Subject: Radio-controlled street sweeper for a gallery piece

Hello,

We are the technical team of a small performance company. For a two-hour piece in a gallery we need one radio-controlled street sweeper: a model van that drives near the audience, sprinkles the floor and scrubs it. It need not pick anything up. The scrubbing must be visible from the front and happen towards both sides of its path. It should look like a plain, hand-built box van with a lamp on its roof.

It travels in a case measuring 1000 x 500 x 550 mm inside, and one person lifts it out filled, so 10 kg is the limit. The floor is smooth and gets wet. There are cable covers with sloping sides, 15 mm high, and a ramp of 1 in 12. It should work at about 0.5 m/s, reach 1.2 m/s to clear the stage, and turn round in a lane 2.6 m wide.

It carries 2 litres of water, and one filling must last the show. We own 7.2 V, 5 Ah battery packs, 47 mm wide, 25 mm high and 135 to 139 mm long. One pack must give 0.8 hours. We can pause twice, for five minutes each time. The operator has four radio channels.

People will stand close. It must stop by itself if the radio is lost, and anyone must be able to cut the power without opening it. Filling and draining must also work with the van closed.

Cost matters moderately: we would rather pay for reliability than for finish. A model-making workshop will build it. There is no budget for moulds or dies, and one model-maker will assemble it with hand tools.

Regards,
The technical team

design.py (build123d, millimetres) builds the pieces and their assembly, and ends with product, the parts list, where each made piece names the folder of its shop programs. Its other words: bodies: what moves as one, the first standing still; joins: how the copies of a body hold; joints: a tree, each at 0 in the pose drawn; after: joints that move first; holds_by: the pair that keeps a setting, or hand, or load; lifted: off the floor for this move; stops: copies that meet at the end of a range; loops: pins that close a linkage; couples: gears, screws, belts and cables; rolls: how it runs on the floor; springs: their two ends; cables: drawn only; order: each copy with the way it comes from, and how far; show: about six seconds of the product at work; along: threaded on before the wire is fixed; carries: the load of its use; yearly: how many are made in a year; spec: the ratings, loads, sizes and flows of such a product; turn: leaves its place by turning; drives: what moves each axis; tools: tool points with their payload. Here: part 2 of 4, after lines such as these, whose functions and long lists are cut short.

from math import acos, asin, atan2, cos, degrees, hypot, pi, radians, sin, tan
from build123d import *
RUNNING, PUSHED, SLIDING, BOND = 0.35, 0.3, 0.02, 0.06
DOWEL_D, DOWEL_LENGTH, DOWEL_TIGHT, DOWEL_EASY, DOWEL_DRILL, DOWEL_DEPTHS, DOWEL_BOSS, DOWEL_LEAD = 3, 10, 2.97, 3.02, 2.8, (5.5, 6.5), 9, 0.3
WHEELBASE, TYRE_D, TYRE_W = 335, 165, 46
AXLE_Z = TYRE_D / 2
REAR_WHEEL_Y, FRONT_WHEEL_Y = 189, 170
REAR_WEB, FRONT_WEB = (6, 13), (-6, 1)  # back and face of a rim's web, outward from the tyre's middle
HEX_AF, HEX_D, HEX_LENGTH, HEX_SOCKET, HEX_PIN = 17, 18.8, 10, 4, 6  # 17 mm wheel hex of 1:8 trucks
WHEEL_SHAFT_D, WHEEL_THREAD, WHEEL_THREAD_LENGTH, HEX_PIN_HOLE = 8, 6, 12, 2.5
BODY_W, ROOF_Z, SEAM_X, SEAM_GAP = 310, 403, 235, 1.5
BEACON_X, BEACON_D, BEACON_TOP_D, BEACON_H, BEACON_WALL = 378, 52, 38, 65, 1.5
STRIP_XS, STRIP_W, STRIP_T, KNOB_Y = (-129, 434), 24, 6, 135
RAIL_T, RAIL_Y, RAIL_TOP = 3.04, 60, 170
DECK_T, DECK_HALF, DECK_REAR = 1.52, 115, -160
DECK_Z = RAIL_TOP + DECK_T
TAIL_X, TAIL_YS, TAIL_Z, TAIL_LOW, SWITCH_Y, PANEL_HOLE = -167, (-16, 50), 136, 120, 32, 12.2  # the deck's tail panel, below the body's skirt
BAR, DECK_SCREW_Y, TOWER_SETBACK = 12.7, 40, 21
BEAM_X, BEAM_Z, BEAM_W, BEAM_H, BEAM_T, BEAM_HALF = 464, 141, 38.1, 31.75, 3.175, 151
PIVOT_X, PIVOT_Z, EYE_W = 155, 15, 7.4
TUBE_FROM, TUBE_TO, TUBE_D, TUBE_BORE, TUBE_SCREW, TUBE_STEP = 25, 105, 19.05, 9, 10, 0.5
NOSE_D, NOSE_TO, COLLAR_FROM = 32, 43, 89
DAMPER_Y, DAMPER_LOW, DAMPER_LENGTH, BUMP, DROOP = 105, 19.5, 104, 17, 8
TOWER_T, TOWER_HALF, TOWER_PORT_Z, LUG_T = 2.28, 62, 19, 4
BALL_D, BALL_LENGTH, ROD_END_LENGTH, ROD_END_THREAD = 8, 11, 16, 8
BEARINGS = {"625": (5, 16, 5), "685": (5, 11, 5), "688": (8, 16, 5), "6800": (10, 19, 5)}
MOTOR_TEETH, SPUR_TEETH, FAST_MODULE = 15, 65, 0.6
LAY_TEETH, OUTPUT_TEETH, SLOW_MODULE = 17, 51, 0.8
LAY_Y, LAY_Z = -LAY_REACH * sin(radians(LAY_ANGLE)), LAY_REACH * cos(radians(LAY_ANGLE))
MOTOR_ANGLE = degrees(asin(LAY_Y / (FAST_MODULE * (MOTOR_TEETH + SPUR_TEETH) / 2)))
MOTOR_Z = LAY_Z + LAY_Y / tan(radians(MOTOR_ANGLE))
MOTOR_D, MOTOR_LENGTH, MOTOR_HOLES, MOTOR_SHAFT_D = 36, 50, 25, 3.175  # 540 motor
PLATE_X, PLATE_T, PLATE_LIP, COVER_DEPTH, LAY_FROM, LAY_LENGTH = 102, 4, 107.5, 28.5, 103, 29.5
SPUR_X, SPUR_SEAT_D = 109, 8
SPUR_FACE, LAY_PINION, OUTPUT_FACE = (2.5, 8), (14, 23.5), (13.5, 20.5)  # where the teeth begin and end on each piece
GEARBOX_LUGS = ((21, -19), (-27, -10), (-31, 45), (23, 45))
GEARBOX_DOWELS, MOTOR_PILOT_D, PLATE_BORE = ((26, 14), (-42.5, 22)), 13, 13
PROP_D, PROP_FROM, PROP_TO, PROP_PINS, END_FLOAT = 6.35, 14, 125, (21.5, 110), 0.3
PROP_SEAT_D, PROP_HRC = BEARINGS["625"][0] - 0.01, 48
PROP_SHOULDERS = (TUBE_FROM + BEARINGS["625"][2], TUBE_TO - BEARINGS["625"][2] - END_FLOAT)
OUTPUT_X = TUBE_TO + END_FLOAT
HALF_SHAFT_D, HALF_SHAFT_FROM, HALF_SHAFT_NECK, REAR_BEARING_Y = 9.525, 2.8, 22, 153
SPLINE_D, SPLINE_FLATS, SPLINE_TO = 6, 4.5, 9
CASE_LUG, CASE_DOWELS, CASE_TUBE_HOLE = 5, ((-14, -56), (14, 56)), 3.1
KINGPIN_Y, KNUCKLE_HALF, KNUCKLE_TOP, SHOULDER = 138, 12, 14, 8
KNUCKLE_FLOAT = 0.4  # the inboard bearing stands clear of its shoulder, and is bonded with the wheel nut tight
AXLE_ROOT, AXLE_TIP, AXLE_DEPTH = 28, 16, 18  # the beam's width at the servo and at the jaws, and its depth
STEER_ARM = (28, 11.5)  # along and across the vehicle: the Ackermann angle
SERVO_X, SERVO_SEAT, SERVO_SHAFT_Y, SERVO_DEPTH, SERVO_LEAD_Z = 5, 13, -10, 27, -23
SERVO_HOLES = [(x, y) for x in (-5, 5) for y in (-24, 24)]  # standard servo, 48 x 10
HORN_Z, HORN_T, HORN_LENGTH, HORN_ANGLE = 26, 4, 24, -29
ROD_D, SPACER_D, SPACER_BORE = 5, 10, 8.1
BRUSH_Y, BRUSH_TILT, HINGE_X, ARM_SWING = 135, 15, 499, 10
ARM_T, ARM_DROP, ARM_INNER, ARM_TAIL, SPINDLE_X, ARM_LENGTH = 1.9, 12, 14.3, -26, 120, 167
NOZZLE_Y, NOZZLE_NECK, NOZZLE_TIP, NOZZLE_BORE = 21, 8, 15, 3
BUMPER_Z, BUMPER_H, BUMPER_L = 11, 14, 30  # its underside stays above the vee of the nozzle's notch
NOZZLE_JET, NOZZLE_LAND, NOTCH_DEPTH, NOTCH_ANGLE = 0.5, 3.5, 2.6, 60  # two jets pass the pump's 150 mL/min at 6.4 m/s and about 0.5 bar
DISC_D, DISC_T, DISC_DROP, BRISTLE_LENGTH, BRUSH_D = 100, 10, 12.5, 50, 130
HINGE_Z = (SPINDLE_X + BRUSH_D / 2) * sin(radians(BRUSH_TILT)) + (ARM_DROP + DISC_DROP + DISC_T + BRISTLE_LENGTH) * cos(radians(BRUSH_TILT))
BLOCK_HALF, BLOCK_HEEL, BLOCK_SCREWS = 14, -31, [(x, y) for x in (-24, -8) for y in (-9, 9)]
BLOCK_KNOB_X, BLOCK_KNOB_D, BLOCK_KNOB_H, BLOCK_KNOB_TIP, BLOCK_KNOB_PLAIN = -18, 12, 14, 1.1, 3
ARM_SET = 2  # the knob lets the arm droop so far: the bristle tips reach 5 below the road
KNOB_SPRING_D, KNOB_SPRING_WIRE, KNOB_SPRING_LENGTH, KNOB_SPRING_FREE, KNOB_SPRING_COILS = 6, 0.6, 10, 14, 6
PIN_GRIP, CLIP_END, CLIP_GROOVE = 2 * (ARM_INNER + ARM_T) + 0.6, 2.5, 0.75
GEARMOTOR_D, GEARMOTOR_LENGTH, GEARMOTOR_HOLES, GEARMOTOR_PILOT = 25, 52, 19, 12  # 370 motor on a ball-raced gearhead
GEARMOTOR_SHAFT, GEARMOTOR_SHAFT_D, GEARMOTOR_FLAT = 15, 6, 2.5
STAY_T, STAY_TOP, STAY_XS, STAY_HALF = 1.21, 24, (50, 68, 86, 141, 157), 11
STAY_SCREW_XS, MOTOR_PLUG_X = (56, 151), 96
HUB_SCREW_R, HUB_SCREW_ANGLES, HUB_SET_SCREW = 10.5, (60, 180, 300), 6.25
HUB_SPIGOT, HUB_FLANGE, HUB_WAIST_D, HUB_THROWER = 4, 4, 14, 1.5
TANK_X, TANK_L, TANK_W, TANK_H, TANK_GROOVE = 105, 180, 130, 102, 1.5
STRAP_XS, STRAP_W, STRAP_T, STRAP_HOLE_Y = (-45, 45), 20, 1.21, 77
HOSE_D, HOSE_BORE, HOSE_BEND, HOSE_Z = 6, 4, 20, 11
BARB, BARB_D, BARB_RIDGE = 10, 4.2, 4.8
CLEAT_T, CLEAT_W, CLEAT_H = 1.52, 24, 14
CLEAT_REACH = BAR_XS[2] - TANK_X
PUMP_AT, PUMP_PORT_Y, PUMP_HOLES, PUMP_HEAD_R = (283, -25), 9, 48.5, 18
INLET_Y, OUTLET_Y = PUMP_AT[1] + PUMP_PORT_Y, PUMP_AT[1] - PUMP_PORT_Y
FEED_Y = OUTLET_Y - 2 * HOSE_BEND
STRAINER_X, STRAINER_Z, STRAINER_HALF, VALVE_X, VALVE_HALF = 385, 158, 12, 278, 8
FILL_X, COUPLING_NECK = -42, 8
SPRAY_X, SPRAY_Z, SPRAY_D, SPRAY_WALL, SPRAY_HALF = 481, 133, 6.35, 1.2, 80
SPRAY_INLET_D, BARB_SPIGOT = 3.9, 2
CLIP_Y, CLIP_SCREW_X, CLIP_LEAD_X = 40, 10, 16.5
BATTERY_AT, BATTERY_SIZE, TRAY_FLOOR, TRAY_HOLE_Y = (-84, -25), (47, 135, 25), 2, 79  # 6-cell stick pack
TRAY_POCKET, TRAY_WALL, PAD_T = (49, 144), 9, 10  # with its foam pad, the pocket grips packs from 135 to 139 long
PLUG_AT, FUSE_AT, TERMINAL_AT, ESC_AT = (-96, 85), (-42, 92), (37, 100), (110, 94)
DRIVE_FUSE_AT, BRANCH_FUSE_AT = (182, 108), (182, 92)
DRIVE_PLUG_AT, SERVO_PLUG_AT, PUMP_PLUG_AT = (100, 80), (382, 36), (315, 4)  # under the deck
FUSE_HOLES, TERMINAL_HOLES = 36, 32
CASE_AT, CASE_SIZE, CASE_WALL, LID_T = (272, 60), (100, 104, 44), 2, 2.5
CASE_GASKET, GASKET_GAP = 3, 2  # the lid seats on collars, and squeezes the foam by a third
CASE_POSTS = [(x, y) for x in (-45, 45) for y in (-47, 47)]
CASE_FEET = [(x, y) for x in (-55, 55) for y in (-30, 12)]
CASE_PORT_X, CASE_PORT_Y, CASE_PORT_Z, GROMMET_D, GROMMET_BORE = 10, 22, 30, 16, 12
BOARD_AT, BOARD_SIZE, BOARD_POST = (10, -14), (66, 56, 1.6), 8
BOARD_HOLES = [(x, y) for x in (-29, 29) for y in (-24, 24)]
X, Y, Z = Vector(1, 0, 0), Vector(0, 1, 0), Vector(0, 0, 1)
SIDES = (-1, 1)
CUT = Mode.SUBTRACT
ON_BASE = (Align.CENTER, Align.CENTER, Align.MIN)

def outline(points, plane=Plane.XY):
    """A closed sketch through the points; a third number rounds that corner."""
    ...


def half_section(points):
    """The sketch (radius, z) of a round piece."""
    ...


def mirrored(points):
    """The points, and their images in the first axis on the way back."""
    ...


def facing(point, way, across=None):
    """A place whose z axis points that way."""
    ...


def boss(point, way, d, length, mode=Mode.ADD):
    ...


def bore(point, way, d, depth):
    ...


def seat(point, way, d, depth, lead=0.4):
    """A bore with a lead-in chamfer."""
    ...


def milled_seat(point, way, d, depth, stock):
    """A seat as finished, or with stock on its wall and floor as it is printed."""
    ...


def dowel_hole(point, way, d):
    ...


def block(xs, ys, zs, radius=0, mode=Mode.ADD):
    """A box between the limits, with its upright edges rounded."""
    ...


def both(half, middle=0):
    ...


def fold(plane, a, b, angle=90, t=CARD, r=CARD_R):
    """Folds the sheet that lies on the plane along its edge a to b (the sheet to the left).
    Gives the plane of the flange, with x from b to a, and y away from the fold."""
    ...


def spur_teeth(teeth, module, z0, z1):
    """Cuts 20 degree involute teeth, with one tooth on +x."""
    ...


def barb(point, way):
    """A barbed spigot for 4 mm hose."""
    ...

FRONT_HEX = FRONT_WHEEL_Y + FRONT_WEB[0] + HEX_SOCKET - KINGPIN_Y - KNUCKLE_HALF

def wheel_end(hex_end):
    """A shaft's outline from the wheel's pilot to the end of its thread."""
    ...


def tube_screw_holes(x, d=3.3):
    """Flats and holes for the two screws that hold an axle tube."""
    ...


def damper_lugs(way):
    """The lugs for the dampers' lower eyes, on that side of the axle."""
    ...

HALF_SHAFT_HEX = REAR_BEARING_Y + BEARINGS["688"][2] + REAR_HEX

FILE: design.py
def make_half_shaft():
    """z is the distance from the vehicle's middle; two flats take the side gear's torque."""
    r = SPLINE_D / 2
    with BuildPart() as shaft:
        revolve(half_section([(0, HALF_SHAFT_FROM), (r - 0.3, HALF_SHAFT_FROM), (r, HALF_SHAFT_FROM + 0.3), (r, HALF_SHAFT_NECK - 2),
                              (HALF_SHAFT_D / 2, HALF_SHAFT_NECK), (HALF_SHAFT_D / 2, REAR_BEARING_Y), (WHEEL_SHAFT_D / 2 - 0.005, REAR_BEARING_Y), *wheel_end(HALF_SHAFT_HEX)]), Axis.Z)
        for side in SIDES:
            block((side * SPLINE_FLATS / 2, side * SPLINE_D), both(SPLINE_D), (0, SPLINE_TO), mode=CUT)
        bore((0, -5, HALF_SHAFT_HEX - HEX_PIN), Y, 2, 10)
    return shaft.part


def make_propeller_shaft(stock=0):
    """z is the distance from the axle. It is hardened, as the overhung bevel pinion bends it across a pin hole; its seats are ground afterwards."""
    (a, b), r, lead = PROP_SHOULDERS, PROP_SEAT_D / 2 + stock, 0.3 + stock
    with BuildPart() as shaft:
        revolve(half_section([(0, PROP_FROM), (2.2, PROP_FROM), (r, PROP_FROM + lead), (r, a), (PROP_D / 2, a), (PROP_D / 2, b), (r, b),
                              (r, PROP_TO - lead), (2.2, PROP_TO), (0, PROP_TO)]), Axis.Z)
        for z in PROP_PINS:
            bore((-4, 0, z), X, 2, 8)
    return shaft.part


def make_output_gear(teeth=True):
    r, (z0, z1) = SLOW_MODULE * (OUTPUT_TEETH + 2) / 2, OUTPUT_FACE
    with BuildPart() as gear:
        revolve(half_section([(2.51, 0), (3.4, 0), (3.4, 1.5), (5.5, 1.5), (6, 2), (6, z0), (r, z0), (r, z1), (2.51, z1)]), Axis.Z)
        if teeth:
            spur_teeth(OUTPUT_TEETH, SLOW_MODULE, z0, z1)
        bore((-6, 0, PROP_PINS[1] - OUTPUT_X), X, 2, 12)
    return gear.part


def make_lay_shaft(teeth=True):
    r, (z0, z1), start = SLOW_MODULE * (LAY_TEETH + 2) / 2, LAY_PINION, SPUR_X - LAY_FROM
    fit = BEARINGS["685"][0] / 2 + 0.003  # bearing seats m5
    with BuildPart() as shaft:
        revolve(half_section([(0, 0), (2.2, 0), (fit, 0.3), (fit, 5), (3.4, 5), (3.4, start), (SPUR_SEAT_D / 2 + 0.04, start + 0.6), (SPUR_SEAT_D / 2 + 0.04, z0),
                              (r, z0), (r, z1), (3.4, z1), (3.4, LAY_LENGTH - 5), (fit, LAY_LENGTH - 5), (fit, LAY_LENGTH - 0.3), (2.2, LAY_LENGTH), (0, LAY_LENGTH)]), Axis.Z)
        if teeth:
            spur_teeth(LAY_TEETH, SLOW_MODULE, z0, z1)
    return shaft.part


def make_spur_gear(teeth=True):
    r, (z0, z1) = FAST_MODULE * (SPUR_TEETH + 2) / 2, SPUR_FACE
    with BuildPart() as gear:
        revolve(half_section([(SPUR_SEAT_D / 2, 0), (8, 0), (8, z0), (r, z0), (r, z1), (SPUR_SEAT_D / 2, z1)]), Axis.Z)
        if teeth:
            spur_teeth(SPUR_TEETH, FAST_MODULE, z0, z1)
    return gear.part


def make_motor_pinion():
    """Measured from the motor's face."""
    r = FAST_MODULE * (MOTOR_TEETH + 2) / 2
    with BuildPart() as gear:
        revolve(half_section([(MOTOR_SHAFT_D / 2, 4.3), (4.5, 4.3), (4.5, 8.6), (3.5, 8.6), (3.5, 8.8), (r, 8.8), (r, 14.5), (MOTOR_SHAFT_D / 2, 14.5)]), Axis.Z)
        spur_teeth(MOTOR_TEETH, FAST_MODULE, 8.8, 14.5)
        bore((0, 0, 6.4), X, 3, 5)
    return gear.part


def gearbox_outline(x, wall):
    """The room round the three wheels, grown by a wall."""
    centres = (((0, 0), 23), ((LAY_Y, LAY_Z), 22), ((0, MOTOR_Z), 17.5))
    with BuildSketch(Plane.YZ.offset(x)) as sketch:
        for centre, r in centres:
            with Locations(centre):
                Circle(r + wall)
        for (a, ra), (b, rb) in zip(centres, centres[1:] + centres[:1]):
            way = atan2(b[1] - a[1], b[0] - a[0]) + acos((ra - rb) / hypot(b[0] - a[0], b[1] - a[1]))
            touch = lambda c, r: (c[0] + (r + wall) * cos(way), c[1] + (r + wall) * sin(way))
            Polygon(a, b, touch(b, rb), touch(a, ra), align=None)
        Polygon(*[centre for centre, _ in centres[::-1]], align=None)
    return sketch.sketch


MOTOR_SCREWS = [(s * MOTOR_HOLES / 2 * cos(radians(MOTOR_ANGLE)), MOTOR_Z + s * MOTOR_HOLES / 2 * sin(radians(MOTOR_ANGLE))) for s in SIDES]


def make_gearbox_plate(stock=0):
    face, (_, outside, width) = PLATE_X + PLATE_T, BEARINGS["685"]
    with BuildPart() as plate:
        extrude(gearbox_outline(PLATE_X, 2.5), PLATE_T)
        boss((COLLAR_FROM, 0, 0), X, NOSE_D, PLATE_X - COLLAR_FROM)
        boss((face, LAY_Y, LAY_Z), X, outside + 5, LAY_FROM + width - face)
        for y, z in GEARBOX_LUGS:
            boss((PLATE_X - 6, y, z), X, 9, PLATE_T + 6)
            bore((face, y, z), -X, 2.3, PLATE_T + 6)
        for y, z in GEARBOX_DOWELS:
            boss((face, y, z), -X, 8, DOWEL_BOSS)
            if not stock:
                dowel_hole((face, y, z), -X, DOWEL_TIGHT)
        boss((face, 0, 0), X, NOSE_D, PLATE_LIP - face)
        milled_seat((COLLAR_FROM, 0, 0), X, TUBE_D + SLIDING, TUBE_TO - COLLAR_FROM, stock)
        bore((COLLAR_FROM, 0, 0), X, PLATE_BORE - 2 * stock, 30)
        tube_screw_holes(TUBE_TO - TUBE_SCREW)
        milled_seat((LAY_FROM + width, LAY_Y, LAY_Z), -X, outside + SLIDING, width, stock)
        bore((LAY_FROM + width, LAY_Y, LAY_Z), -X, 8, width + 0.3)
        milled_seat((PLATE_X, 0, MOTOR_Z), X, MOTOR_PILOT_D + SLIDING, PLATE_T + stock, stock)
        for y, z in MOTOR_SCREWS:
            bore((PLATE_X, y, z), X, 3.4, PLATE_T)
    return plate.part


def make_gearbox_cover(stock=0):
    """Two dowels hold its bearing seat in line with the plate's."""
    face, (_, outside, width) = PLATE_X + PLATE_T, BEARINGS["685"]
    mouth = LAY_FROM + LAY_LENGTH - width
    with BuildPart() as cover:
        extrude(gearbox_outline(face, 2.5), mouth + 2.5 - face)
        fillet(cover.faces().sort_by(Axis.X)[-1].edges(), 2)
        boss((mouth, LAY_Y, LAY_Z), X, outside + 6, face + COVER_DEPTH - mouth)
        for y, z in GEARBOX_LUGS:
            boss((face, y, z), X, 9, CASE_LUG)
            bore((face, y, z), X, 3.5, CASE_LUG)
            bore((face + CASE_LUG, y, z), X, 6.4, COVER_DEPTH)
        for y, z in GEARBOX_DOWELS:
            boss((face, y, z), X, 8, DOWEL_BOSS)
            if not stock:
                dowel_hole((face, y, z), X, DOWEL_EASY)
        extrude(gearbox_outline(face, 0), mouth - face, mode=CUT)
        milled_seat((mouth, LAY_Y, LAY_Z), X, outside + SLIDING, width + END_FLOAT, stock)
        bore((mouth, LAY_Y, LAY_Z), X, 8, width + 2 * END_FLOAT)
    return cover.part


def make_drive_motor():
    """540 can; the shaft points along z from the face."""
    with BuildPart() as motor:
        revolve(half_section([(1.65, 3.8), (MOTOR_PILOT_D / 2, 3.8), (MOTOR_PILOT_D / 2, 0), (MOTOR_D / 2, 0, 1), (MOTOR_D / 2, -MOTOR_LENGTH, 1.5), (6.5, -MOTOR_LENGTH),
                              (6.5, -MOTOR_LENGTH - 4), (0, -MOTOR_LENGTH - 4), (0, -MOTOR_LENGTH - 2.2), (1.65, -MOTOR_LENGTH - 2.2), (1.65, -MOTOR_LENGTH + 5),
                              (12, -MOTOR_LENGTH + 5), (12, -7), (1.65, -7)]), Axis.Z)
        for side in SIDES:
            bore((0, side * MOTOR_HOLES / 2, 0), -Z, 3, 6)
            block(both(2, side * 13), both(0.4), (-MOTOR_LENGTH - 6, -MOTOR_LENGTH))
    return motor.part


def make_drive_boot():
    """Covers the motor's tags; z = 0 on the end bell."""
    r = MOTOR_D / 2
    with BuildPart() as boot:
        revolve(half_section([(r - 0.4, 8), (r + 1.2, 8), (r + 1.2, -9, 3), (0, -9), (0, -7.8), (r - 2, -7.8), (r - 2, 0), (r - 0.4, 0)]), Axis.Z)
        for side in SIDES:
            bore((side * 13, 0, -9), Z, 3.6, 2)
    return boot.part


def make_motor_rotor():
    r = MOTOR_SHAFT_D / 2
    with BuildPart() as rotor:
        revolve(half_section([(0, 14.5), (r, 14.5), (r, -7.1), (11.5, -7.1), (11.5, -MOTOR_LENGTH + 5.1), (r, -MOTOR_LENGTH + 5.1), (r, -MOTOR_LENGTH - 2), (0, -MOTOR_LENGTH - 2)]), Axis.Z)
        block((1.3, 3), both(3), (4.3, 15), mode=CUT)
    return rotor.part


# Front axle: the origin is its centre, and x points forward

def make_front_axle():
    """A solid beam, widest at its middle. The servo slides in from the front, with its lead in a groove."""
    back, jaw, root, tip, floor = KINGPIN_Y - 19, KNUCKLE_TOP + 0.25, AXLE_ROOT / 2, AXLE_TIP / 2, SERVO_SEAT - SERVO_DEPTH - 0.5
    with BuildPart() as axle:
        extrude(outline(mirrored([(-root, 38), (-tip, back - 7), (-tip, back), (tip, back), (tip, back - 7), (root, 38)])), AXLE_DEPTH / 2, both=True)
        for side in SIDES:
            block(both(tip), (side * (back - 7), side * KINGPIN_Y), both(jaw + 7.5))
            boss((0, side * KINGPIN_Y, -jaw - 7.5), Z, AXLE_TIP, 2 * jaw + 15)
            block(both(tip + 1), (side * back, side * (KINGPIN_Y + 9)), both(jaw), mode=CUT)
            extrude(outline([(side * (back - 7), -jaw - 7.5), (side * (back - 7), -AXLE_DEPTH / 2), (side * (back - 35), -AXLE_DEPTH / 2)], Plane.YZ), tip, both=True)
            bore((0, side * KINGPIN_Y, -30), Z, 5 + PUSHED, 60)
        block((-19, SERVO_X + 12), both(36), (floor - 4, SERVO_SEAT), 5)
        boss((-NOSE_TO, 0, 0), X, NOSE_D - 0.2, NOSE_TO - 8)
        extrude(outline(mirrored([(-root + 2, 52), (-28, 10)]), Plane.XY.offset(-3)), 6)
        damper_lugs(1)
        block((SERVO_X - 10.3, 30), both(20.3), (floor, 20), mode=CUT)
        block((SERVO_X - 3.5, 30), (-20, -32), (floor, SERVO_SEAT + SERVO_LEAD_Z + 4), mode=CUT)
        for x, y in SERVO_HOLES:
            bore((SERVO_X + x, y, SERVO_SEAT), -Z, 2.3, 10)
        seat((-NOSE_TO, 0, 0), X, TUBE_D + PUSHED, NOSE_TO - TUBE_FROM)
        tube_screw_holes(-TUBE_FROM - TUBE_SCREW)
    return axle.part


def make_knuckle(stock=0):
    """Its origin lies on the kingpin, and y points to the wheel."""
    _, outside, width = BEARINGS["688"]
    with BuildPart() as knuckle:
        boss((0, -KNUCKLE_HALF, 0), Y, 22, 2 * KNUCKLE_HALF)
        boss((0, 0, -KNUCKLE_TOP), Z, 13, 2 * KNUCKLE_TOP)
        for way in SIDES:
            tip = (way * STEER_ARM[0], -STEER_ARM[1])
            with BuildSketch(Plane.XY.offset(KNUCKLE_TOP - LUG_T)):
                SlotCenterPoint((tip[0] / 2, tip[1] / 2), tip, 10)
            extrude(amount=LUG_T)
            bore((*tip, 0), Z, 3.2, KNUCKLE_TOP)
        bore((0, -KNUCKLE_HALF, 0), Y, 12.5, 2 * KNUCKLE_HALF)
        for side in SIDES:
            milled_seat((0, side * KNUCKLE_HALF, 0), Y * -side, outside + BOND, width + KNUCKLE_FLOAT * (side < 0), stock)
            bore((0, 0, side * KNUCKLE_TOP), Z * -side, 5, 6)
            bore((0, 0, side * KNUCKLE_TOP), Z * -side, 4.2, 9)
    return knuckle.part


STUB_HEX = KNUCKLE_HALF + FRONT_HEX


def make_bearing_spacer():
    """Carries the wheel nut's force from one inner ring to the other."""
    with BuildPart() as spacer:
        Cylinder(SPACER_D / 2, 2 * (KNUCKLE_HALF - BEARINGS["688"][2]))
        Hole(SPACER_BORE / 2)
    return spacer.part


def make_stub_axle():
    """z is the distance from the kingpin."""
    with BuildPart() as stub:
        revolve(half_section([(0, -KNUCKLE_HALF - 2), (5.2, -KNUCKLE_HALF - 2), (5.2, -KNUCKLE_HALF), (WHEEL_SHAFT_D / 2 - 0.005, -KNUCKLE_HALF), *wheel_end(STUB_HEX)]), Axis.Z)
        bore((0, -5, STUB_HEX - HEX_PIN), Y, 2, 10)
    return stub.part


def make_servo():
    """Standard case, 40 x 20; z = 0 under the lugs."""
    with BuildPart() as servo:
        block(both(10), both(20), (-SERVO_DEPTH, 10), 1.5)
        block(both(3), (-20, -24), both(2, SERVO_LEAD_Z))
        block(both(9), both(27.5), (0, 2.5), 1.5)
        boss((0, SERVO_SHAFT_Y, 10), Z, 13, 2)
        bore((0, SERVO_SHAFT_Y, 12), -Z, 6.1, 8)
        for x, y in SERVO_HOLES:
            bore((x, y, 0), Z, 3.4, 2.5)
    return servo.part


def make_servo_output():
    with BuildPart() as output:
        boss((0, 0, 4), Z, 6, 13)
        block((2.5, 4), both(4), (12.2, 17), mode=CUT)
        bore((0, 0, 17), -Z, 3, 7)
    return output.part


def make_servo_saver():
    with BuildPart() as horn:
        boss((0, 0, -0.7), Z, 17, 7.7)
        with BuildSketch():
            SlotCenterPoint((HORN_LENGTH / 2, 0), (HORN_LENGTH, 0), 9)
        extrude(amount=HORN_T)
        with BuildSketch(Plane.XY.offset(-0.7)):
            Circle(3)
            split(bisect_by=Plane.YZ.offset(2.5), keep=Keep.BOTTOM)
        extrude(amount=4.7, mode=CUT)
        with Locations((0, 0), (HORN_LENGTH, 0)):
            Hole(1.6)
    return horn.part


STEER_BALL_Z = KNUCKLE_TOP + BALL_LENGTH / 2
TIE_BALLS = [Vector(-STEER_ARM[0], s * (KINGPIN_Y - STEER_ARM[1]), STEER_BALL_Z) for s in SIDES]
DRAG_BALLS = [Vector(SERVO_X + HORN_LENGTH * cos(radians(HORN_ANGLE)), SERVO_SHAFT_Y + HORN_LENGTH * sin(radians(HORN_ANGLE)), HORN_Z + HORN_T + BALL_LENGTH / 2),
              Vector(STEER_ARM[0], KINGPIN_Y - STEER_ARM[1], STEER_BALL_Z)]


def link_length(balls):
    """Between the shoulders of a steering rod."""
    return (balls[1] - balls[0]).length - 2 * ROD_END_LENGTH


def steering_rod(balls):
    half = link_length(balls) / 2
    end = [(0, half + ROD_END_THREAD), (1.1, half + ROD_END_THREAD), (1.5, half + ROD_END_THREAD - 0.4), (1.5, half + 1.8), (1.15, half + 1.4), (1.15, half), (ROD_D / 2, half)]
    with BuildPart() as rod:
        revolve(half_section(mirrored(end)), Axis.Z)
    return rod.part


def make_tie_rod():
    return steering_rod(TIE_BALLS)


def make_drag_link():
    return steering_rod(DRAG_BALLS)


# Brush gear: the arm's origin is its hinge, and x runs along it

def make_brush_arm():
    floor, r = Plane.XY.offset(-ARM_DROP), 2 * ARM_T
    flat, start, end = ARM_INNER - ARM_T, ARM_TAIL, SPINDLE_X - 16
    wide, nose, eye = NOZZLE_Y + 8, ARM_LENGTH - r, ARM_DROP - r
    with BuildPart() as arm:
        extrude(outline(mirrored([(start, flat), (end + 4, flat), (SPINDLE_X - 6, flat + 4), (SPINDLE_X + 14, flat + 4, 8), (nose - 12, wide, 6), (nose, wide)]), floor), ARM_T)
        for side in SIDES:
            cheek = fold(floor, *[(end, side * flat), (start, side * flat)][::side], t=ARM_T, r=ARM_T)
            points = [(start, 0), (end, 0), (end, eye + 6, 3), (-10, eye + 6, 6), (start, eye - 2, 2)]
            extrude(outline([(p[0] - start if side > 0 else end - p[0], *p[1:]) for p in points], cheek), ARM_T)
        tab = fold(floor, (nose, -wide), (nose, wide), t=ARM_T, r=ARM_T)
        top = eye + BUMPER_Z + BUMPER_H
        extrude(outline([(0, 0), (2 * wide, 0), (2 * wide, top, 6), (0, top, 6)], tab), ARM_T)
        bore((0, -wide, 0), Y, 5.2, 2 * wide)
        for k in range(7):
            bore((18 + 12.7 * k, -wide, 0), Y, 5, 2 * wide)
        for x, d in ((BLOCK_KNOB_X, 5.4), (20, 9), (38, 9), (76, 9), (94, 9), *[(x, 3.4) for x in STAY_SCREW_XS]):
            bore((x, 0, 0), -Z, d, ARM_DROP)
        bore((SPINDLE_X, 0, 0), -Z, GEARMOTOR_PILOT + 0.2, ARM_DROP)
        for side in SIDES:
            bore((SPINDLE_X + side * GEARMOTOR_HOLES / 2, 0, 0), -Z, 3.4, ARM_DROP)
            bore((ARM_LENGTH, side * NOZZLE_Y, 0), -X, 6.2, ARM_T)
    return arm.part


def make_arm_bumper():
    """Closed-cell foam on the arm's end tab. It meets a wall or an ankle before the nozzle does."""
    half, top = NOZZLE_Y + 8, BUMPER_Z + BUMPER_H
    with BuildPart() as bumper:
        extrude(outline([(-half, BUMPER_Z), (half, BUMPER_Z), (half, top, 6), (-half, top, 6)], Plane.YZ.offset(ARM_LENGTH)), BUMPER_L)
    return bumper.part


def make_motor_stay():
    """An open bracket that bridges the arm and steadies the motor."""
    t, foot, (toe, heel, knee, front, tip) = STAY_T, ARM_T - ARM_DROP, STAY_XS
    slope = atan2(STAY_TOP - foot, knee - heel)
    lean = t * tan(slope / 2)
    with BuildPart() as stay:
        extrude(outline([(toe, foot), (heel, foot, 2 * t), (knee, STAY_TOP, t), (front, STAY_TOP, t), (front, foot, 2 * t), (tip, foot), (tip, foot + t), (front + t, foot + t, t),
                         (front + t, STAY_TOP + t, 2 * t), (knee - lean, STAY_TOP + t, 2 * t), (heel - lean, foot + t, t), (toe, foot + t)], Plane.XZ), 18, both=True)
        extrude(outline(mirrored([(toe, STAY_HALF, 4), (SPINDLE_X - 22, STAY_HALF), (SPINDLE_X - 8, 17.5, 8), (SPINDLE_X + 8, 17.5, 8), (SPINDLE_X + 17, STAY_HALF), (tip, STAY_HALF, 4)]),
                        Plane.XY.offset(foot)), STAY_TOP + t - foot, mode=Mode.INTERSECT)
        bore((SPINDLE_X, 0, 0), Z, GEARMOTOR_D + 0.3, 2 * STAY_TOP)
        for x in STAY_SCREW_XS:
            bore((x, 0, foot), Z, 3.4, t)
        for share in (0.33, 0.67):
            z = foot + (STAY_TOP - foot) * share
            bore((heel + (knee - heel) * share, 0, z), Vector(-sin(slope), 0, cos(slope)), 8, t)
            bore((front, 0, z), X, 7, t)
    return stay.part


def make_motor_plug():
    with BuildPart() as plug:
        block((-11, 1), both(5.2), (0, 5.4), 1.5)
        block((1, 9), both(4.6), (0, 5), 1.5)
    return plug.part


def make_hinge_block():
    """Its origin lies on the hinge. The arm's floor meets its underside behind the pin at full droop, and ahead of it at full lift."""
    top, heel = BEAM_Z - HINGE_Z, BLOCK_HEEL
    floor = lambda x, swing: (x, -x * tan(radians(BRUSH_TILT + swing)) - (ARM_DROP - ARM_T) / cos(radians(BRUSH_TILT + swing)))
    underside = [floor(heel, ARM_SWING), floor(-8, ARM_SWING), floor(3, -ARM_SWING), floor(11, -ARM_SWING)]
    with BuildPart() as hinge:
        extrude(outline([(heel, top), *underside, (11, top - 8, 4), (3, top)], Plane.XZ), BLOCK_HALF, both=True)
        for side in SIDES:  # room for the arm's bends
            relief = outline([*[(x, z + ARM_T) for x, z in underside], (11, -2 * top), (heel, -2 * top)], Plane.XZ.offset(side * BLOCK_HALF))
            extrude(relief, ARM_T, both=True, mode=CUT)
        seat((0, -BLOCK_HALF, 0), Y, 5 + PUSHED, 2 * BLOCK_HALF)
        block((2 * heel, BLOCK_KNOB_X + 7), both(4.5), both(top), 2, CUT)  # room for the knob's screw and nut
        for x, y in BLOCK_SCREWS:
            bore((x, y, top), -Z, 2.3, 12)
    return hinge.part


def make_hinge_pin():
    grip, tip = PIN_GRIP, PIN_GRIP + CLIP_END
    with BuildPart() as pin:  # groove for a DIN 6799 clip, size 4
        revolve(half_section([(0, -2), (4.5, -2), (4.5, 0), (2.48, 0), (2.48, grip), (2, grip), (2, grip + CLIP_GROOVE), (2.48, grip + CLIP_GROOVE),
                              (2.48, tip - 0.4), (2.1, tip), (0, tip)]), Axis.Z)
    return pin.part


def knob_reach(swing):
    """How far above the arm's axis the knob's tip stands when it stops the arm at that swing."""
    tilt = radians(BRUSH_TILT + swing)
    return (BEAM_Z - HINGE_Z + (BLOCK_KNOB_X - BLOCK_KNOB_TIP) * sin(tilt)) / cos(tilt)


BLOCK_KNOB_SCREW = round(knob_reach(ARM_SET) + ARM_DROP + KNOB_SPRING_LENGTH, 1)


def make_block_knob():
    """A knurled M4 thumb screw in the arm's tail, with its spring at z = 0. Its tip meets the beam above the hinge block:
    it sets the bristles' depth, and wound right in it holds the brush 28 clear of the road."""
    r, end, tip = BLOCK_KNOB_D / 2, -BLOCK_KNOB_H, BLOCK_KNOB_SCREW
    with BuildPart() as knob:
        revolve(half_section([(0, end), (r - 0.5, end), (r, end + 0.5), (r, -0.5), (r - 0.5, 0), (2, 0), (2, tip - 2 + BLOCK_KNOB_TIP), (BLOCK_KNOB_TIP, tip), (0, tip)]), Axis.Z)
    return knob.part


def make_knob_spring():
    """Keeps the knob's setting by friction."""
    with BuildPart() as spring:
        Cylinder(KNOB_SPRING_D / 2, KNOB_SPRING_LENGTH, align=ON_BASE)
        Hole(KNOB_SPRING_D / 2 - KNOB_SPRING_WIRE)
    return spring.part


def make_gearmotor():
    """The shaft points along -z from the face."""
    r, pilot, shaft = GEARMOTOR_D / 2, GEARMOTOR_PILOT / 2, GEARMOTOR_SHAFT_D / 2 + 0.05
    with BuildPart() as motor:
        revolve(half_section([(shaft, -2.5), (pilot, -2.5), (pilot, 0), (r, 0, 0.5), (r, 21), (r - 1, 21), (r - 1, 22), (r - 0.3, 22),
                              (r - 0.3, GEARMOTOR_LENGTH, 1), (0, GEARMOTOR_LENGTH), (0, 8), (shaft, 8)]), Axis.Z)
        for side in SIDES:
            bore((side * GEARMOTOR_HOLES / 2, 0, 0), Z, 3, 5)
    return motor.part


def make_gearmotor_shaft():
    with BuildPart() as shaft:
        boss((0, 0, 8), -Z, GEARMOTOR_SHAFT_D, 8 + GEARMOTOR_SHAFT)
        block((GEARMOTOR_FLAT, GEARMOTOR_SHAFT_D), both(GEARMOTOR_SHAFT_D), (-GEARMOTOR_SHAFT, -5.5), mode=CUT)
    return shaft.part


def make_motor_boot():
    r = GEARMOTOR_D / 2 - 0.3
    with BuildPart() as boot:
        revolve(half_section([(r - 0.2, -8), (r + 1.2, -8), (r + 1.2, 4, 3), (0, 4), (0, 2.9), (r - 2, 2.9), (r - 2, 0), (r - 0.2, 0)]), Axis.Z)
        block((-r - 2, 0), both(1.8), (-1, 2.9), mode=CUT)
    return boot.part


def make_brush_hub():
    """z = 0 on the disc; the thin flange on top throws water off."""
    top, waist, hole = DISC_DROP - 2.5, HUB_WAIST_D / 2, (GEARMOTOR_SHAFT_D + SLIDING) / 2
    with BuildPart() as hub:
        revolve(half_section([(hole, -HUB_SPIGOT), (4.6, -HUB_SPIGOT), (5, 0.4 - HUB_SPIGOT), (5, 0), (14, 0), (14, HUB_FLANGE), (waist, HUB_FLANGE),
                              (waist, top - HUB_THROWER), (14, top - HUB_THROWER), (14, top), (hole, top)]), Axis.Z)
        bore((0, 0, HUB_SET_SCREW), X, 3, 8)
        with PolarLocations(HUB_SCREW_R, 3, HUB_SCREW_ANGLES[0]):
            Cylinder(1.5, HUB_FLANGE, align=ON_BASE, mode=CUT)
    return hub.part


BRISTLE_RING = (30, 47.5)


def make_brush_disc():
    """z = 0 on top."""
    r = DISC_D / 2
    with BuildPart() as disc:
        revolve(half_section([(5.05, 0), (r, 0, 2.5), (r, -DISC_T), (BRISTLE_RING[1] + 0.1, -DISC_T), (BRISTLE_RING[1] + 0.1, -3), (BRISTLE_RING[0] - 0.1, -3),
                              (BRISTLE_RING[0] - 0.1, -DISC_T), (BRISTLE_RING[0] - 2.5, -DISC_T), (BRISTLE_RING[0] - 5, -HUB_SPIGOT), (5.05, -HUB_SPIGOT)]), Axis.Z)
        with PolarLocations(HUB_SCREW_R, 3, HUB_SCREW_ANGLES[0]):
            Hole(1.7)
    return disc.part


def make_bristle_ring():
    """z = 0 on top of the disc. Each tuft of fine nylon bristles is drawn as a solid."""
    tips = -DISC_T - BRISTLE_LENGTH
    with BuildPart() as brush:
        revolve(half_section([(BRISTLE_RING[0], -3), (BRISTLE_RING[1], -3), (BRISTLE_RING[1], -DISC_T), (BRISTLE_RING[0], -DISC_T)]), Axis.Z)
        for root, tip, count in ((43.5, BRUSH_D / 2 - 4.5, 36), (34.5, BRUSH_D / 2 - 17, 28)):
            tuft = Solid.make_loft([Wire.make_circle(3.2, Plane((root, 0, 1 - DISC_T))), Wire.make_circle(4.5, Plane((tip, 0, tips)))])
            with PolarLocations(0, count):
                add(tuft)
    return brush.part


def make_nozzle(plain=False):
    """z = 0 on the arm's tab. A vee notch across the jet spreads it to a flat fan along x, which wets the road ahead of the brush."""
    neck, tail, passage, jet = -NOZZLE_NECK, -NOZZLE_NECK - BARB, NOZZLE_BORE / 2, NOZZLE_JET / 2
    land = NOZZLE_TIP - NOZZLE_LAND
    with BuildPart() as nozzle:
        revolve(half_section([(passage, tail), (1.9, tail), (BARB_RIDGE / 2, tail + BARB / 2), (BARB_D / 2, tail + BARB / 2), (BARB_D / 2, neck),
                              (2.3, neck), (3, neck + 0.7), (3, -2.2), (2.3, -1.5), (2.3, 0),
                              (6, 0), (6, 9), (4.5, 10.5), (4.5, 11.5), (2.5, NOZZLE_TIP), (jet, NOZZLE_TIP), (jet, land + 0.45), (passage, land)]), Axis.Z)
        if not plain:
            lip = NOTCH_DEPTH * tan(radians(NOTCH_ANGLE / 2))
            extrude(outline([(0, NOZZLE_TIP - NOTCH_DEPTH), (lip, NOZZLE_TIP), (-lip, NOZZLE_TIP)], Plane.YZ), 6, both=True, mode=CUT)
    return nozzle.part

# Sprinkler

def make_tank():
    """The front barb feeds the pump; the rear one fills and drains it through a dip tube."""
    dip = 4.5 - TANK_L / 2
    with BuildPart() as tank:
        Box(TANK_L, TANK_W, TANK_H, align=ON_BASE)
        fillet(tank.edges(), 6)
        for x in STRAP_XS:
            block(both(STRAP_W / 2 + 0.2, x), both(TANK_W), (TANK_H - TANK_GROOVE, TANK_H), mode=CUT)
        boss((0, 0, TANK_H), Z, 40, 14)
        barb((TANK_L / 2, INLET_Y, HOSE_Z), X)
        barb((-TANK_L / 2, 0, TOWER_PORT_Z), -X)
        block(both(TANK_L / 2 - 2), both(TANK_W / 2 - 2), (3, TANK_H - 3.5), 5, CUT)
        bore((0, 0, TANK_H / 2), Z, 35, TANK_H)
        bore((0, INLET_Y, HOSE_Z), X, 2.6, TANK_L)
        boss((dip, 0, 5), Z, 7, TOWER_PORT_Z - 1)
        bore((dip, 0, 5), Z, 3, TOWER_PORT_Z - 3)
        bore((dip, 0, TOWER_PORT_Z), -X, 2.6, 2 * BARB)
    return tank.part


def make_tank_cap():
    with BuildPart() as cap:
        revolve(half_section([(20, -12), (22.5, -12), (22.5, 2.5, 2), (0.6, 2.5), (0.6, 0), (20, 0)]), Axis.Z)
        with Locations((0, 0, -12)), PolarLocations(22.5, 18):
            Cylinder(1, 12, align=ON_BASE)
    return cap.part


def make_tank_strap():
    t, half, top, tip = STRAP_T, TANK_W / 2 + 0.2, TANK_H - TANK_GROOVE, STRAP_HOLE_Y + 6
    left = [(half, top, t), (half, 0, 2 * t), (tip, 0), (tip, t), (half + t, t, t), (half + t, top + t, 2 * t)]
    with BuildPart() as strap:
        extrude(outline(left + [(-p[0], *p[1:]) for p in left[::-1]], Plane.YZ), STRAP_W / 2, both=True)
        with GridLocations(1, 2 * STRAP_HOLE_Y, 1, 2):
            Cylinder(1.8, t, align=ON_BASE, mode=CUT)
    return strap.part


def make_tank_cleat():
    """Stops the tank along the vehicle. Its origin lies under its screw, and the tank toward +x."""
    t, face = CLEAT_T, CLEAT_REACH - TANK_L / 2 - 0.5
    with BuildPart() as cleat:
        extrude(outline(mirrored([(face - 2 * t, CLEAT_W / 2), (-5.5, CLEAT_W / 2, 3)])), t)
        wall = fold(Plane.XY, (face - 2 * t, -CLEAT_W / 2), (face - 2 * t, CLEAT_W / 2), t=t, r=t)
        extrude(outline([(0, 0), (CLEAT_W, 0), (CLEAT_W, CLEAT_H - 2 * t, 3), (0, CLEAT_H - 2 * t, 3)], wall), t)
        bore((0, 0, 0), Z, 4.5, t)
    return cleat.part


def make_pump():
    """Peristaltic head above the flange, motor below; the ports point along -x."""
    race = PUMP_PORT_Y
    with BuildPart() as pump:
        with BuildSketch():
            SlotOverall(PUMP_HOLES + 8, 20, rotation=90)
        extrude(amount=2)
        boss((0, 0, 0), Z, 2 * PUMP_HEAD_R, 20)
        block((-PUMP_HEAD_R, 0), both(14), (0, 20))
        boss((0, 0, 0), -Z, 27.5, 34)
        for side in SIDES:
            barb((-PUMP_HEAD_R, side * race, HOSE_Z), -X)
            bore((0, side * race, HOSE_Z), -X, 2.6, PUMP_HEAD_R + BARB)
            bore((0, side * PUMP_HOLES / 2, 0), Z, 3.4, 2)
        with BuildSketch(Plane.YZ), Locations((-race, HOSE_Z)):
            Circle(1.3)
        revolve(axis=Axis.Z, revolution_arc=180, mode=CUT)
        bore((0, 0, 6), Z, 13.4, 14)
        bore((0, 0, 6), -Z, 3.1, 12)
    return pump.part


def make_pump_rotor():
    with BuildPart() as rotor:
        boss((0, 0, -6), Z, 3, 25)
        for z in (6.2, 17):
            boss((0, 0, z), Z, 12, 1.5)
        with Locations((0, 0, 7)), PolarLocations(4.3, 3):
            Cylinder(2.2, 11, align=ON_BASE)
    return rotor.part


def line_fitting(d, half):
    with BuildPart() as fitting:
        Cylinder(d / 2, 2 * half)
        chamfer(fitting.edges().filter_by(GeomType.CIRCLE), 1.5)
        for side in SIDES:
            barb((0, 0, side * half), Z * side)
        Cylinder(d / 2 - 1.5, 2 * half - 5, mode=CUT)
        Hole(1.3)
    return fitting.part


def make_strainer():
    """Hangs under the deck, last before the jets. The pump's rollers and the check valve hold the tank back while it is pulled off."""
    return line_fitting(14, STRAINER_HALF)


def make_check_valve():
    return line_fitting(12, VALVE_HALF)


def make_fill_coupling():
    """Shut until its plug is pushed in; z = 0 on the outside of the panel. Its poppet is drawn as a wall."""
    with BuildPart() as coupling:
        revolve(half_section([(0, -COUPLING_NECK), (6, -COUPLING_NECK), (6, 0), (8.5, 0), (8.5, 4), (7, 4), (7, 8), (8, 8), (8, 16, 1), (4, 16), (4, 5), (0, 5)]), Axis.Z)
        barb((0, 0, -COUPLING_NECK), -Z)
        bore((0, 0, 3), -Z, 2.6, 3 + COUPLING_NECK + BARB)
    return coupling.part


def make_hose_clip():
    """A spring band with two ears."""
    with BuildPart() as clip:
        Cylinder(HOSE_D / 2 + 0.5, 3)
        for side in SIDES:
            block((0, HOSE_D / 2 + 3.5), both(0.25, side * 1.5), both(1.5))
        Hole(HOSE_D / 2 - 0.1)
    return clip.part


def hose(points):
    with BuildPart() as tube:
        with BuildLine() as path:
            FilletPolyline(*points, radius=HOSE_BEND - 1) if len(points) > 2 else Line(*points)
        with BuildSketch(Plane(points[0], z_dir=Vector(points[1]) - Vector(points[0]))):
            Circle(HOSE_D / 2)
            Circle(HOSE_BORE / 2, mode=CUT)
        sweep(path=path.wire())
    return tube.part


def make_short_hose():
    return hose([(0, 0, 0), (PUMP_AT[0] - PUMP_HEAD_R - TANK_X - TANK_L / 2, 0, 0)])


def make_pump_hose():
    start, turn = PUMP_AT[0] - PUMP_HEAD_R, PUMP_AT[0] - PUMP_HEAD_R - BARB - HOSE_BEND
    return hose([(start, OUTLET_Y, 0), (turn, OUTLET_Y, 0), (turn, FEED_Y, 0), (VALVE_X - VALVE_HALF, FEED_Y, 0)])


SPRAY_INLET_X = SPRAY_X - SPRAY_D / 2 - 2


def make_feed_hose():
    z = DECK_Z + HOSE_Z
    return hose([(VALVE_X + VALVE_HALF, 0, z), (304, 0, z), (324, 0, STRAINER_Z), (STRAINER_X - STRAINER_HALF, 0, STRAINER_Z)])


def make_bar_hose():
    return hose([(STRAINER_X + STRAINER_HALF, 0, STRAINER_Z), (418, 0, STRAINER_Z), (447, 0, SPRAY_Z), (SPRAY_INLET_X, 0, SPRAY_Z)])


def make_fill_hose():
    z = DECK_Z + TOWER_PORT_Z
    return hose([(TANK_X - TANK_L / 2, 0, z), (FILL_X, 0, z), (FILL_X, 0, TAIL_Z), (TAIL_X + COUPLING_NECK, 0, TAIL_Z)])


def make_spray_bar():
    """Shares the flow between the two nozzles, which its ends feed."""
    with BuildPart() as bar:
        boss((0, -SPRAY_HALF, 0), Y, SPRAY_D, 2 * SPRAY_HALF)
        bore((0, -SPRAY_HALF, 0), Y, SPRAY_D - 2 * SPRAY_WALL, 2 * SPRAY_HALF)
        bore((0, FEED_Y, 0), -X, SPRAY_INLET_D, SPRAY_D)
    return bar.part


def make_hose_barb():
    with BuildPart() as spigot:
        revolve(half_section([(1.25, -BARB_SPIGOT), (1.92, -BARB_SPIGOT), (1.92, 0), (3, 0), (3, 2), (BARB_D / 2, 2),
                              (BARB_D / 2, 2 + BARB / 2), (BARB_RIDGE / 2, 2 + BARB / 2), (1.8, 2 + BARB), (1.25, 2 + BARB)]), Axis.Z)
    return spigot.part


def make_bar_clip():
    """A slit clamp for the spray bar, at its origin, and for a brush motor's lead."""
    top, end = BEAM_Z - SPRAY_Z, CLIP_LEAD_X + 4
    with BuildPart() as clip:
        extrude(outline([(-6, top), (-6, -6, 5), (end, -6, 1), (end, top)], Plane.XZ), 5, both=True)
        seat((0, -5, 0), Y, SPRAY_D, 10)
        seat((CLIP_LEAD_X, -5, 0), Y, 2.8, 10)
        block((0, end), both(5), both(0.5), mode=CUT)
        bore((CLIP_SCREW_X, 0, -6), Z, 3.4, 20)
    return clip.part


# Electrics

def make_battery():
    w, length, h = BATTERY_SIZE
    with BuildPart() as pack:
        with BuildSketch(Plane.XZ), Locations((0, h / 2)):
            RectangleRounded(w, h, 10)
        extrude(amount=length / 2, both=True)
    return pack.part


def make_battery_tray():
    w, length = TRAY_POCKET
    with BuildPart() as tray:
        block(both(w / 2 + 2), both(length / 2 + 2), (0, TRAY_FLOOR + TRAY_WALL), 3)
        block(both(7), both(TRAY_HOLE_Y + 5), (0, 2), 4)
        block(both(w / 2), both(length / 2), (TRAY_FLOOR, 20), 0.8, CUT)
        for side in SIDES:
            block((side * (BATTERY_SIZE[0] / 2 - 0.2), side * w), both(11), (0, 20), mode=CUT)
            block(both(14), (side * 16, side * 58), (0, TRAY_FLOOR), 6, CUT)
            bore((0, side * TRAY_HOLE_Y, 0), Z, 3.4, 2)
    return tray.part


def make_battery_pad():
    with BuildPart() as pad:
        block(both(BATTERY_SIZE[0] / 2), both(TRAY_WALL / 2), (0, PAD_T), 1)
    return pad.part


def make_battery_strap():
    half, top = BATTERY_SIZE[0] / 2, TRAY_FLOOR + BATTERY_SIZE[2]
    loop = lambda t: outline([(-half - t, -DECK_T - t, 0.2 + t), (half + t, -DECK_T - t, 0.2 + t), (half + t, top + t, 10 + t), (-half - t, top + t, 10 + t)], Plane.XZ)
    with BuildPart() as strap:
        extrude(loop(1.5), 10, both=True)
        extrude(loop(0), 10, both=True, mode=CUT)
    return strap.part


def make_power_plug():
    with BuildPart() as plug:
        block(both(7), (-12, 2), (0, 8), 1)
        block(both(7.8), (2, 12), (0, 9), 1)
    return plug.part


def make_fuse_holder():
    with BuildPart() as holder:
        block(both(6), both(FUSE_HOLES / 2 + 4), (0, 2), 3)
        block(both(6), both(13), (0, 16), 1.5)
        block(both(2.5), both(9.5), (8, 16), mode=CUT)
        with GridLocations(1, FUSE_HOLES, 1, 2):
            Hole(1.7)
    return holder.part


def make_fuse():
    with BuildPart() as fuse:
        block(both(2.52), both(9.5), (8, 24))
        block(both(3), both(10), (22, 24), 1)
    return fuse.part


def make_terminal_block():
    with BuildPart() as terminals:
        block(both(TERMINAL_HOLES / 2 + 4), both(10), (0, 2), 2)
        block(both(12), both(10), (0, 9))
        for x in (-11.2, 0, 11.2):
            block(both(0.8, x), both(10), (9, 15))
        with Locations((0, 0, 9)), GridLocations(11.2, 10, 2, 2):
            Cylinder(3.5, 2.5, align=ON_BASE)
        with GridLocations(TERMINAL_HOLES, 1, 2, 1):
            Hole(1.7)
    return terminals.part


SWITCH_PIVOT, SWITCH_THROW = -8, 12


def make_main_switch():
    """z = 0 inside the panel; the bush points to -z."""
    with BuildPart() as switch:
        block(both(8), both(14), (0, 18), 1)
        boss((0, 0, 0), -Z, 12, 11)
        for side in SIDES:
            block(both(3), both(0.4, side * 9), (18, 25))
        with Locations((0, 0, SWITCH_PIVOT)):
            Sphere(3.55, mode=CUT)
            for side in SIDES:
                with Locations(Rot(180 + side * SWITCH_THROW, 0, 0)):
                    Cylinder(2, 10, align=ON_BASE, mode=CUT)
        extrude(outline([(0, SWITCH_PIVOT), (-10 * tan(radians(SWITCH_THROW)), SWITCH_PIVOT - 10), (10 * tan(radians(SWITCH_THROW)), SWITCH_PIVOT - 10)], Plane.YZ), 2, both=True, mode=CUT)
    return switch.part


def make_switch_lever():
    with BuildPart() as lever:
        Sphere(3.5)
        revolve(half_section([(0, 0), (1.98, 0), (1.98, -6), (2.5, -16, 2), (0, -16)]), Axis.Z)
    return lever.part


def make_panel_nut():
    with BuildPart() as nut:
        with BuildSketch():
            RegularPolygon(7.5, 6, major_radius=False)
            Circle(6, mode=CUT)
        extrude(amount=2.5)
    return nut.part


def make_speed_controller():
    with BuildPart() as esc:
        block(both(23), both(17), (0, 16), 2)
        with Locations((0, 0, 16)), GridLocations(1, 4.5, 1, 7):
            Box(28, 1.5, 10, align=ON_BASE)
    return esc.part


def make_receiver():
    with BuildPart() as receiver:
        block(both(18), both(11), (0, 9), 1.5)
        block((-18, 4), both(11), (9, 13), 1.5)
        boss((-15, 8, 13), Z, 1.2, 26)
    return receiver.part


def make_regulator():
    with BuildPart() as regulator:
        block(both(9), both(20), (0, 10), 2)
    return regulator.part


def make_lead_plug():
    with BuildPart() as plug:
        block((-11, 0), both(4), (0, 7), 0.8)
        block((0, 11), both(3.3), (0, 6), 0.8)
    return plug.part


def make_electronics_box():
    (length, width, height), wall = CASE_SIZE, CASE_WALL
    with BuildPart() as box:
        block(both(length / 2), both(width / 2), (0, height), 5)
        block(both(length / 2 - wall), both(width / 2 - wall), (wall, height), 3, CUT)
        for x, y in CASE_POSTS:
            boss((x, y, 0), Z, 8, height)
            boss((x, y, height), Z, 5.5, GASKET_GAP)
            seat((x, y, height + GASKET_GAP), -Z, 2.3, 12)
        for x, y in BOARD_HOLES:
            boss((BOARD_AT[0] + x, BOARD_AT[1] + y, 0), Z, 7, wall + BOARD_POST)
            seat((BOARD_AT[0] + x, BOARD_AT[1] + y, wall + BOARD_POST), -Z, 2.3, BOARD_POST + 1)
        for x, y in CASE_FEET:
            block(both(5, x), both(5, y), (0, wall), 3)
            block(both(4, length / 2 if x > 0 else -length / 2), both(5, y), (0, wall))
            bore((x, y, 0), Z, 3.4, wall)
        bore((0, CASE_PORT_Y, CASE_PORT_Z), -X, GROMMET_D, length)
        bore((CASE_PORT_X, 0, CASE_PORT_Z), -Y, GROMMET_D, width)
    return box.part


def make_box_gasket():
    length, width, _ = CASE_SIZE
    with BuildPart() as gasket:
        block(both(length / 2), both(width / 2), (0, CASE_GASKET), 5)
        x, y = length / 2 - 4, width / 2 - 4
        extrude(outline(mirrored([(-x, y - 9, 1), (9 - x, y, 1), (x - 9, y, 1), (x, y - 9, 1)])), CASE_GASKET, mode=CUT)
        with Locations(*CASE_POSTS):
            Hole(2.8)
    return gasket.part


def make_box_lid():
    length, width, _ = CASE_SIZE
    with BuildPart() as lid:
        block(both(length / 2), both(width / 2), (0, LID_T), 5)
        chamfer(lid.faces().sort_by(Axis.Z)[-1].edges(), 0.8)
        block(both(length / 2 - 11), both(width / 2 - 4.3), (-7, 0), 3)
        block(both(length / 2 - 13), both(width / 2 - 6.3), (-7, 0), 1, CUT)
        with Locations(*CASE_POSTS):
            Hole(1.7)
    return lid.part


def make_switch_board():
    with BuildPart() as board:
        Box(*BOARD_SIZE, align=ON_BASE)
        with Locations(*BOARD_HOLES):
            Hole(1.6)
    return board.part


def make_grommet():
    """For a panel of 1.5 to 2.3 mm, whose middle lies at z = 0."""
    r, lip = GROMMET_D / 2, GROMMET_D / 2 + 1
    with BuildPart() as grommet:
        revolve(half_section(mirrored([(GROMMET_BORE / 2, 2.5), (lip, 2.5), (lip, 0.75), (r, 0.75)])), Axis.Z)
    return grommet.part


# Standard parts

def screw(d, length, head_d, head_h, key, crown=0, point=0):
    """The origin lies under the head, and the shank points to -z."""
    tip = [(d / 10, -length), (d / 2, point - length)] if point else [(0.38 * d, -length), (d / 2, 0.12 * d - length)]
    with BuildPart() as bolt:
        revolve(half_section([(0, -length), *tip, (d / 2, 0), (head_d / 2, 0), (head_d / 2, head_h, crown or head_h / 10), (0, head_h)]), Axis.Z)
        with BuildSketch(Plane.XY.offset(head_h)):
            RegularPolygon(key / 2, 6, major_radius=False)
        extrude(amount=-0.55 * head_h, mode=CUT)
    return bolt.part


def cap_screw(d, length):
    return screw(d, length, {2: 3.8, 3: 5.5, 4: 7}[d], d, {2: 1.5, 3: 2.5, 4: 3}[d])


def button_screw(d, length):
    return screw(d, length, 1.9 * d, 0.55 * d, {3: 2, 4: 2.5}[d], 0.46 * d)


def tapping_screw(d, length):
    return screw(d, length, 1.9 * d, 0.83 * d, 0.7 * d, 0.35 * d, 0.8 * d)


def make_kingpin():
    """Shoulder screw, 5 mm on M4; the origin lies under the head."""
    with BuildPart() as bolt:
        add(screw(4, SHOULDER + 6, 9, 4, 3))
        boss((0, 0, 0), -Z, 5, SHOULDER)
    return bolt.part


def nut(d, flats, height, collar=0, flange=0):
    with BuildPart() as hexagon:
        with BuildSketch():
            RegularPolygon(flats / 2, 6, major_radius=False)
        extrude(amount=height)
        if collar:
            boss((0, 0, height), Z, 0.94 * flats, collar)
        if flange:
            boss((0, 0, 0), Z, flange, 0.7)
        Hole(d / 2)
    return hexagon.part


def sleeve(inside, outside, z0, z1):
    """Washers, pins, inserts and bearing rings."""
    with BuildPart() as ring:
        boss((0, 0, z0), Z, outside, z1 - z0)
        if inside:
            Hole(inside / 2)
    return ring.part


def bearing(size):
    """Inner and outer ring; balls and seals are left out."""
    inside, outside, width = BEARINGS[size]
    race = inside + 0.32 * (outside - inside)
    return sleeve(inside, race, 0, width), sleeve(race + 0.4, outside, 0, width)


def clinch_nut(d, shank, outside, height):
    with BuildPart() as clinch:
        revolve(half_section([(d / 2, -0.9), (shank / 2, -0.9), (shank / 2, 0), (outside / 2, 0), (outside / 2, height), (d / 2, height)]), Axis.Z)
    return clinch.part


def make_e_clip():
    with BuildPart() as clip:
        boss((0, 0, 0), Z, 9, 0.7)
        Hole(2)
        block((0, 5), both(1.7), (0, 0.7), mode=CUT)
    return clip.part


def make_lamp():
    with BuildPart() as lamp:
        revolve(half_section([(0, 0), (2.9, 0), (2.9, 1), (2.5, 1), (2.5, 8.6, 2.4), (0, 8.6)]), Axis.Z)
        block(both(1.5), both(0.25), (-4, 0))
    return lamp.part


# Places. Pairs stand right first, then left; fours stand rear first.

REAR, FRONT = Pos(0, 0, AXLE_Z), Pos(WHEELBASE, 0, AXLE_Z)
AXLES = [REAR, FRONT * Rot(0, 0, 180)]
BODY, DECK = Pos(SEAM_X, 0, ROOF_Z), Pos(0, 0, DECK_Z)
BEACON = Pos(BEACON_X, 0, ROOF_Z)
KNOBS = [Pos(x, s * KNOB_Y) for x in STRIP_XS for s in SIDES]
SHAFTS = [REAR * facing((0, 0, 0), Y * s, X) for s in SIDES]
KNUCKLES = [FRONT * Pos(0, s * KINGPIN_Y, 0) * Rot(0, 0, 90 - 90 * s) for s in SIDES]
STUBS = [FRONT * facing((0, s * KINGPIN_Y, 0), Y * s, X) for s in SIDES]
WHEELS = [p * Pos(0, 0, REAR_WHEEL_Y) for p in SHAFTS] + [p * Pos(0, 0, FRONT_WHEEL_Y - KINGPIN_Y) for p in STUBS]
WHEEL_FACES = [p * Pos(0, 0, web[1]) for p, web in zip(WHEELS, (REAR_WEB, REAR_WEB, FRONT_WEB, FRONT_WEB))]
HEX_PINS = [p * facing((0, 0, end - HEX_PIN), Y) for p, end in zip(SHAFTS + STUBS, (HALF_SHAFT_HEX, HALF_SHAFT_HEX, STUB_HEX, STUB_HEX))]
WHEEL_BEARINGS = [p * Pos(0, 0, REAR_BEARING_Y) for p in SHAFTS] + [p * Pos(0, 0, z) for p in STUBS for z in (-KNUCKLE_HALF, KNUCKLE_HALF - BEARINGS["688"][2])]
PIVOTS = [facing((x, s * RAIL_Y, AXLE_Z + PIVOT_Z), Y * -s) for x in (PIVOT_X, WHEELBASE - PIVOT_X) for s in SIDES]
KINGPINS = [p * facing((0, 0, s * KNUCKLE_TOP), Z * s) for p in KNUCKLES for s in SIDES]
DAMPERS = [Pos(x, s * DAMPER_Y, AXLE_Z + DAMPER_LOW) * Rot(0, 0, turn) for x, turn in ((0, 0), (WHEELBASE, 180)) for s in SIDES]
DAMPER_TOPS = [p * Pos(0, 0, DAMPER_LENGTH) * Rot(180, 0, 0) for p in DAMPERS]
STEER_ENDS = [FRONT * facing(a, b - a, Z - (b - a).normalized() * (b - a).normalized().Z) for balls in (TIE_BALLS, DRAG_BALLS) for a, b in (balls, balls[::-1])]
BALLS = DAMPERS + DAMPER_TOPS + [FRONT * facing(p, X, Z) for p in TIE_BALLS + DRAG_BALLS]
BALL_GRIPS = [LUG_T] * 4 + [TOWER_T] * 4 + [LUG_T, LUG_T, HORN_T, LUG_T]
SERVO = FRONT * Pos(SERVO_X, 0, SERVO_SEAT)
HORN = SERVO * Pos(0, SERVO_SHAFT_Y, 0) * Rot(0, 0, HORN_ANGLE)
ARMS = [Pos(HINGE_X, s * BRUSH_Y, HINGE_Z) * Rot(0, BRUSH_TILT, 0) for s in SIDES]
HINGES = [facing((HINGE_X, s * (BRUSH_Y + PIN_GRIP / 2), HINGE_Z), Y * -s, X) for s in SIDES]
GEARMOTORS = [p * Pos(SPINDLE_X, 0, ARM_T - ARM_DROP) for p in ARMS]
SPINDLES = [p * Rot(0, 0, 90 * s) for p, s in zip(GEARMOTORS, SIDES)]
DISCS = [p * Pos(0, 0, -ARM_T - DISC_DROP) for p in SPINDLES]
NOZZLES = [p * facing((ARM_LENGTH, s * NOZZLE_Y, 0), X, Y) for p, s in zip(ARMS, SIDES)]
BLOCK_KNOBS = [p * Pos(BLOCK_KNOB_X, 0, -ARM_DROP - KNOB_SPRING_LENGTH) for p in ARMS]
SPRAY, TANK, PUMP = Pos(SPRAY_X, 0, SPRAY_Z), Pos(TANK_X, 0, DECK_Z), Pos(*PUMP_AT, DECK_Z)
CLEATS = [TANK * Pos(-end * CLEAT_REACH, s * DECK_SCREW_Y) * Rot(0, 0, 90 - 90 * end) for end in (1, -1) for s in SIDES]
COUPLING = facing((TAIL_X, 0, TAIL_Z), -X, Y)
HOSE_CLIPS = [facing((x + way * 2.5, y, z), X, ears) for x, way, y, z, ears in (
    (PUMP_AT[0] - PUMP_HEAD_R, -1, OUTLET_Y, DECK_Z + HOSE_Z, Z), *[(VALVE_X + s * VALVE_HALF, s, FEED_Y, DECK_Z + HOSE_Z, Z) for s in SIDES],
    *[(STRAINER_X + s * STRAINER_HALF, s, FEED_Y, STRAINER_Z, -Z) for s in SIDES], (SPRAY_INLET_X, -1, FEED_Y, SPRAY_Z, -Z))]
BATTERY, SWITCH, CASE = Pos(*BATTERY_AT, DECK_Z), facing((TAIL_X + DECK_T, SWITCH_Y, TAIL_Z), X, Y), Pos(*CASE_AT, DECK_Z)
FUSES = [Pos(*FUSE_AT, DECK_Z), *[Pos(*p, DECK_Z) * Rot(0, 0, 90) for p in (DRIVE_FUSE_AT, BRANCH_FUSE_AT)]]
DRIVE_PLUG, SERVO_PLUG, PUMP_PLUG = (facing((*p, RAIL_TOP), -Z, Y) for p in (DRIVE_PLUG_AT, SERVO_PLUG_AT, PUMP_PLUG_AT))
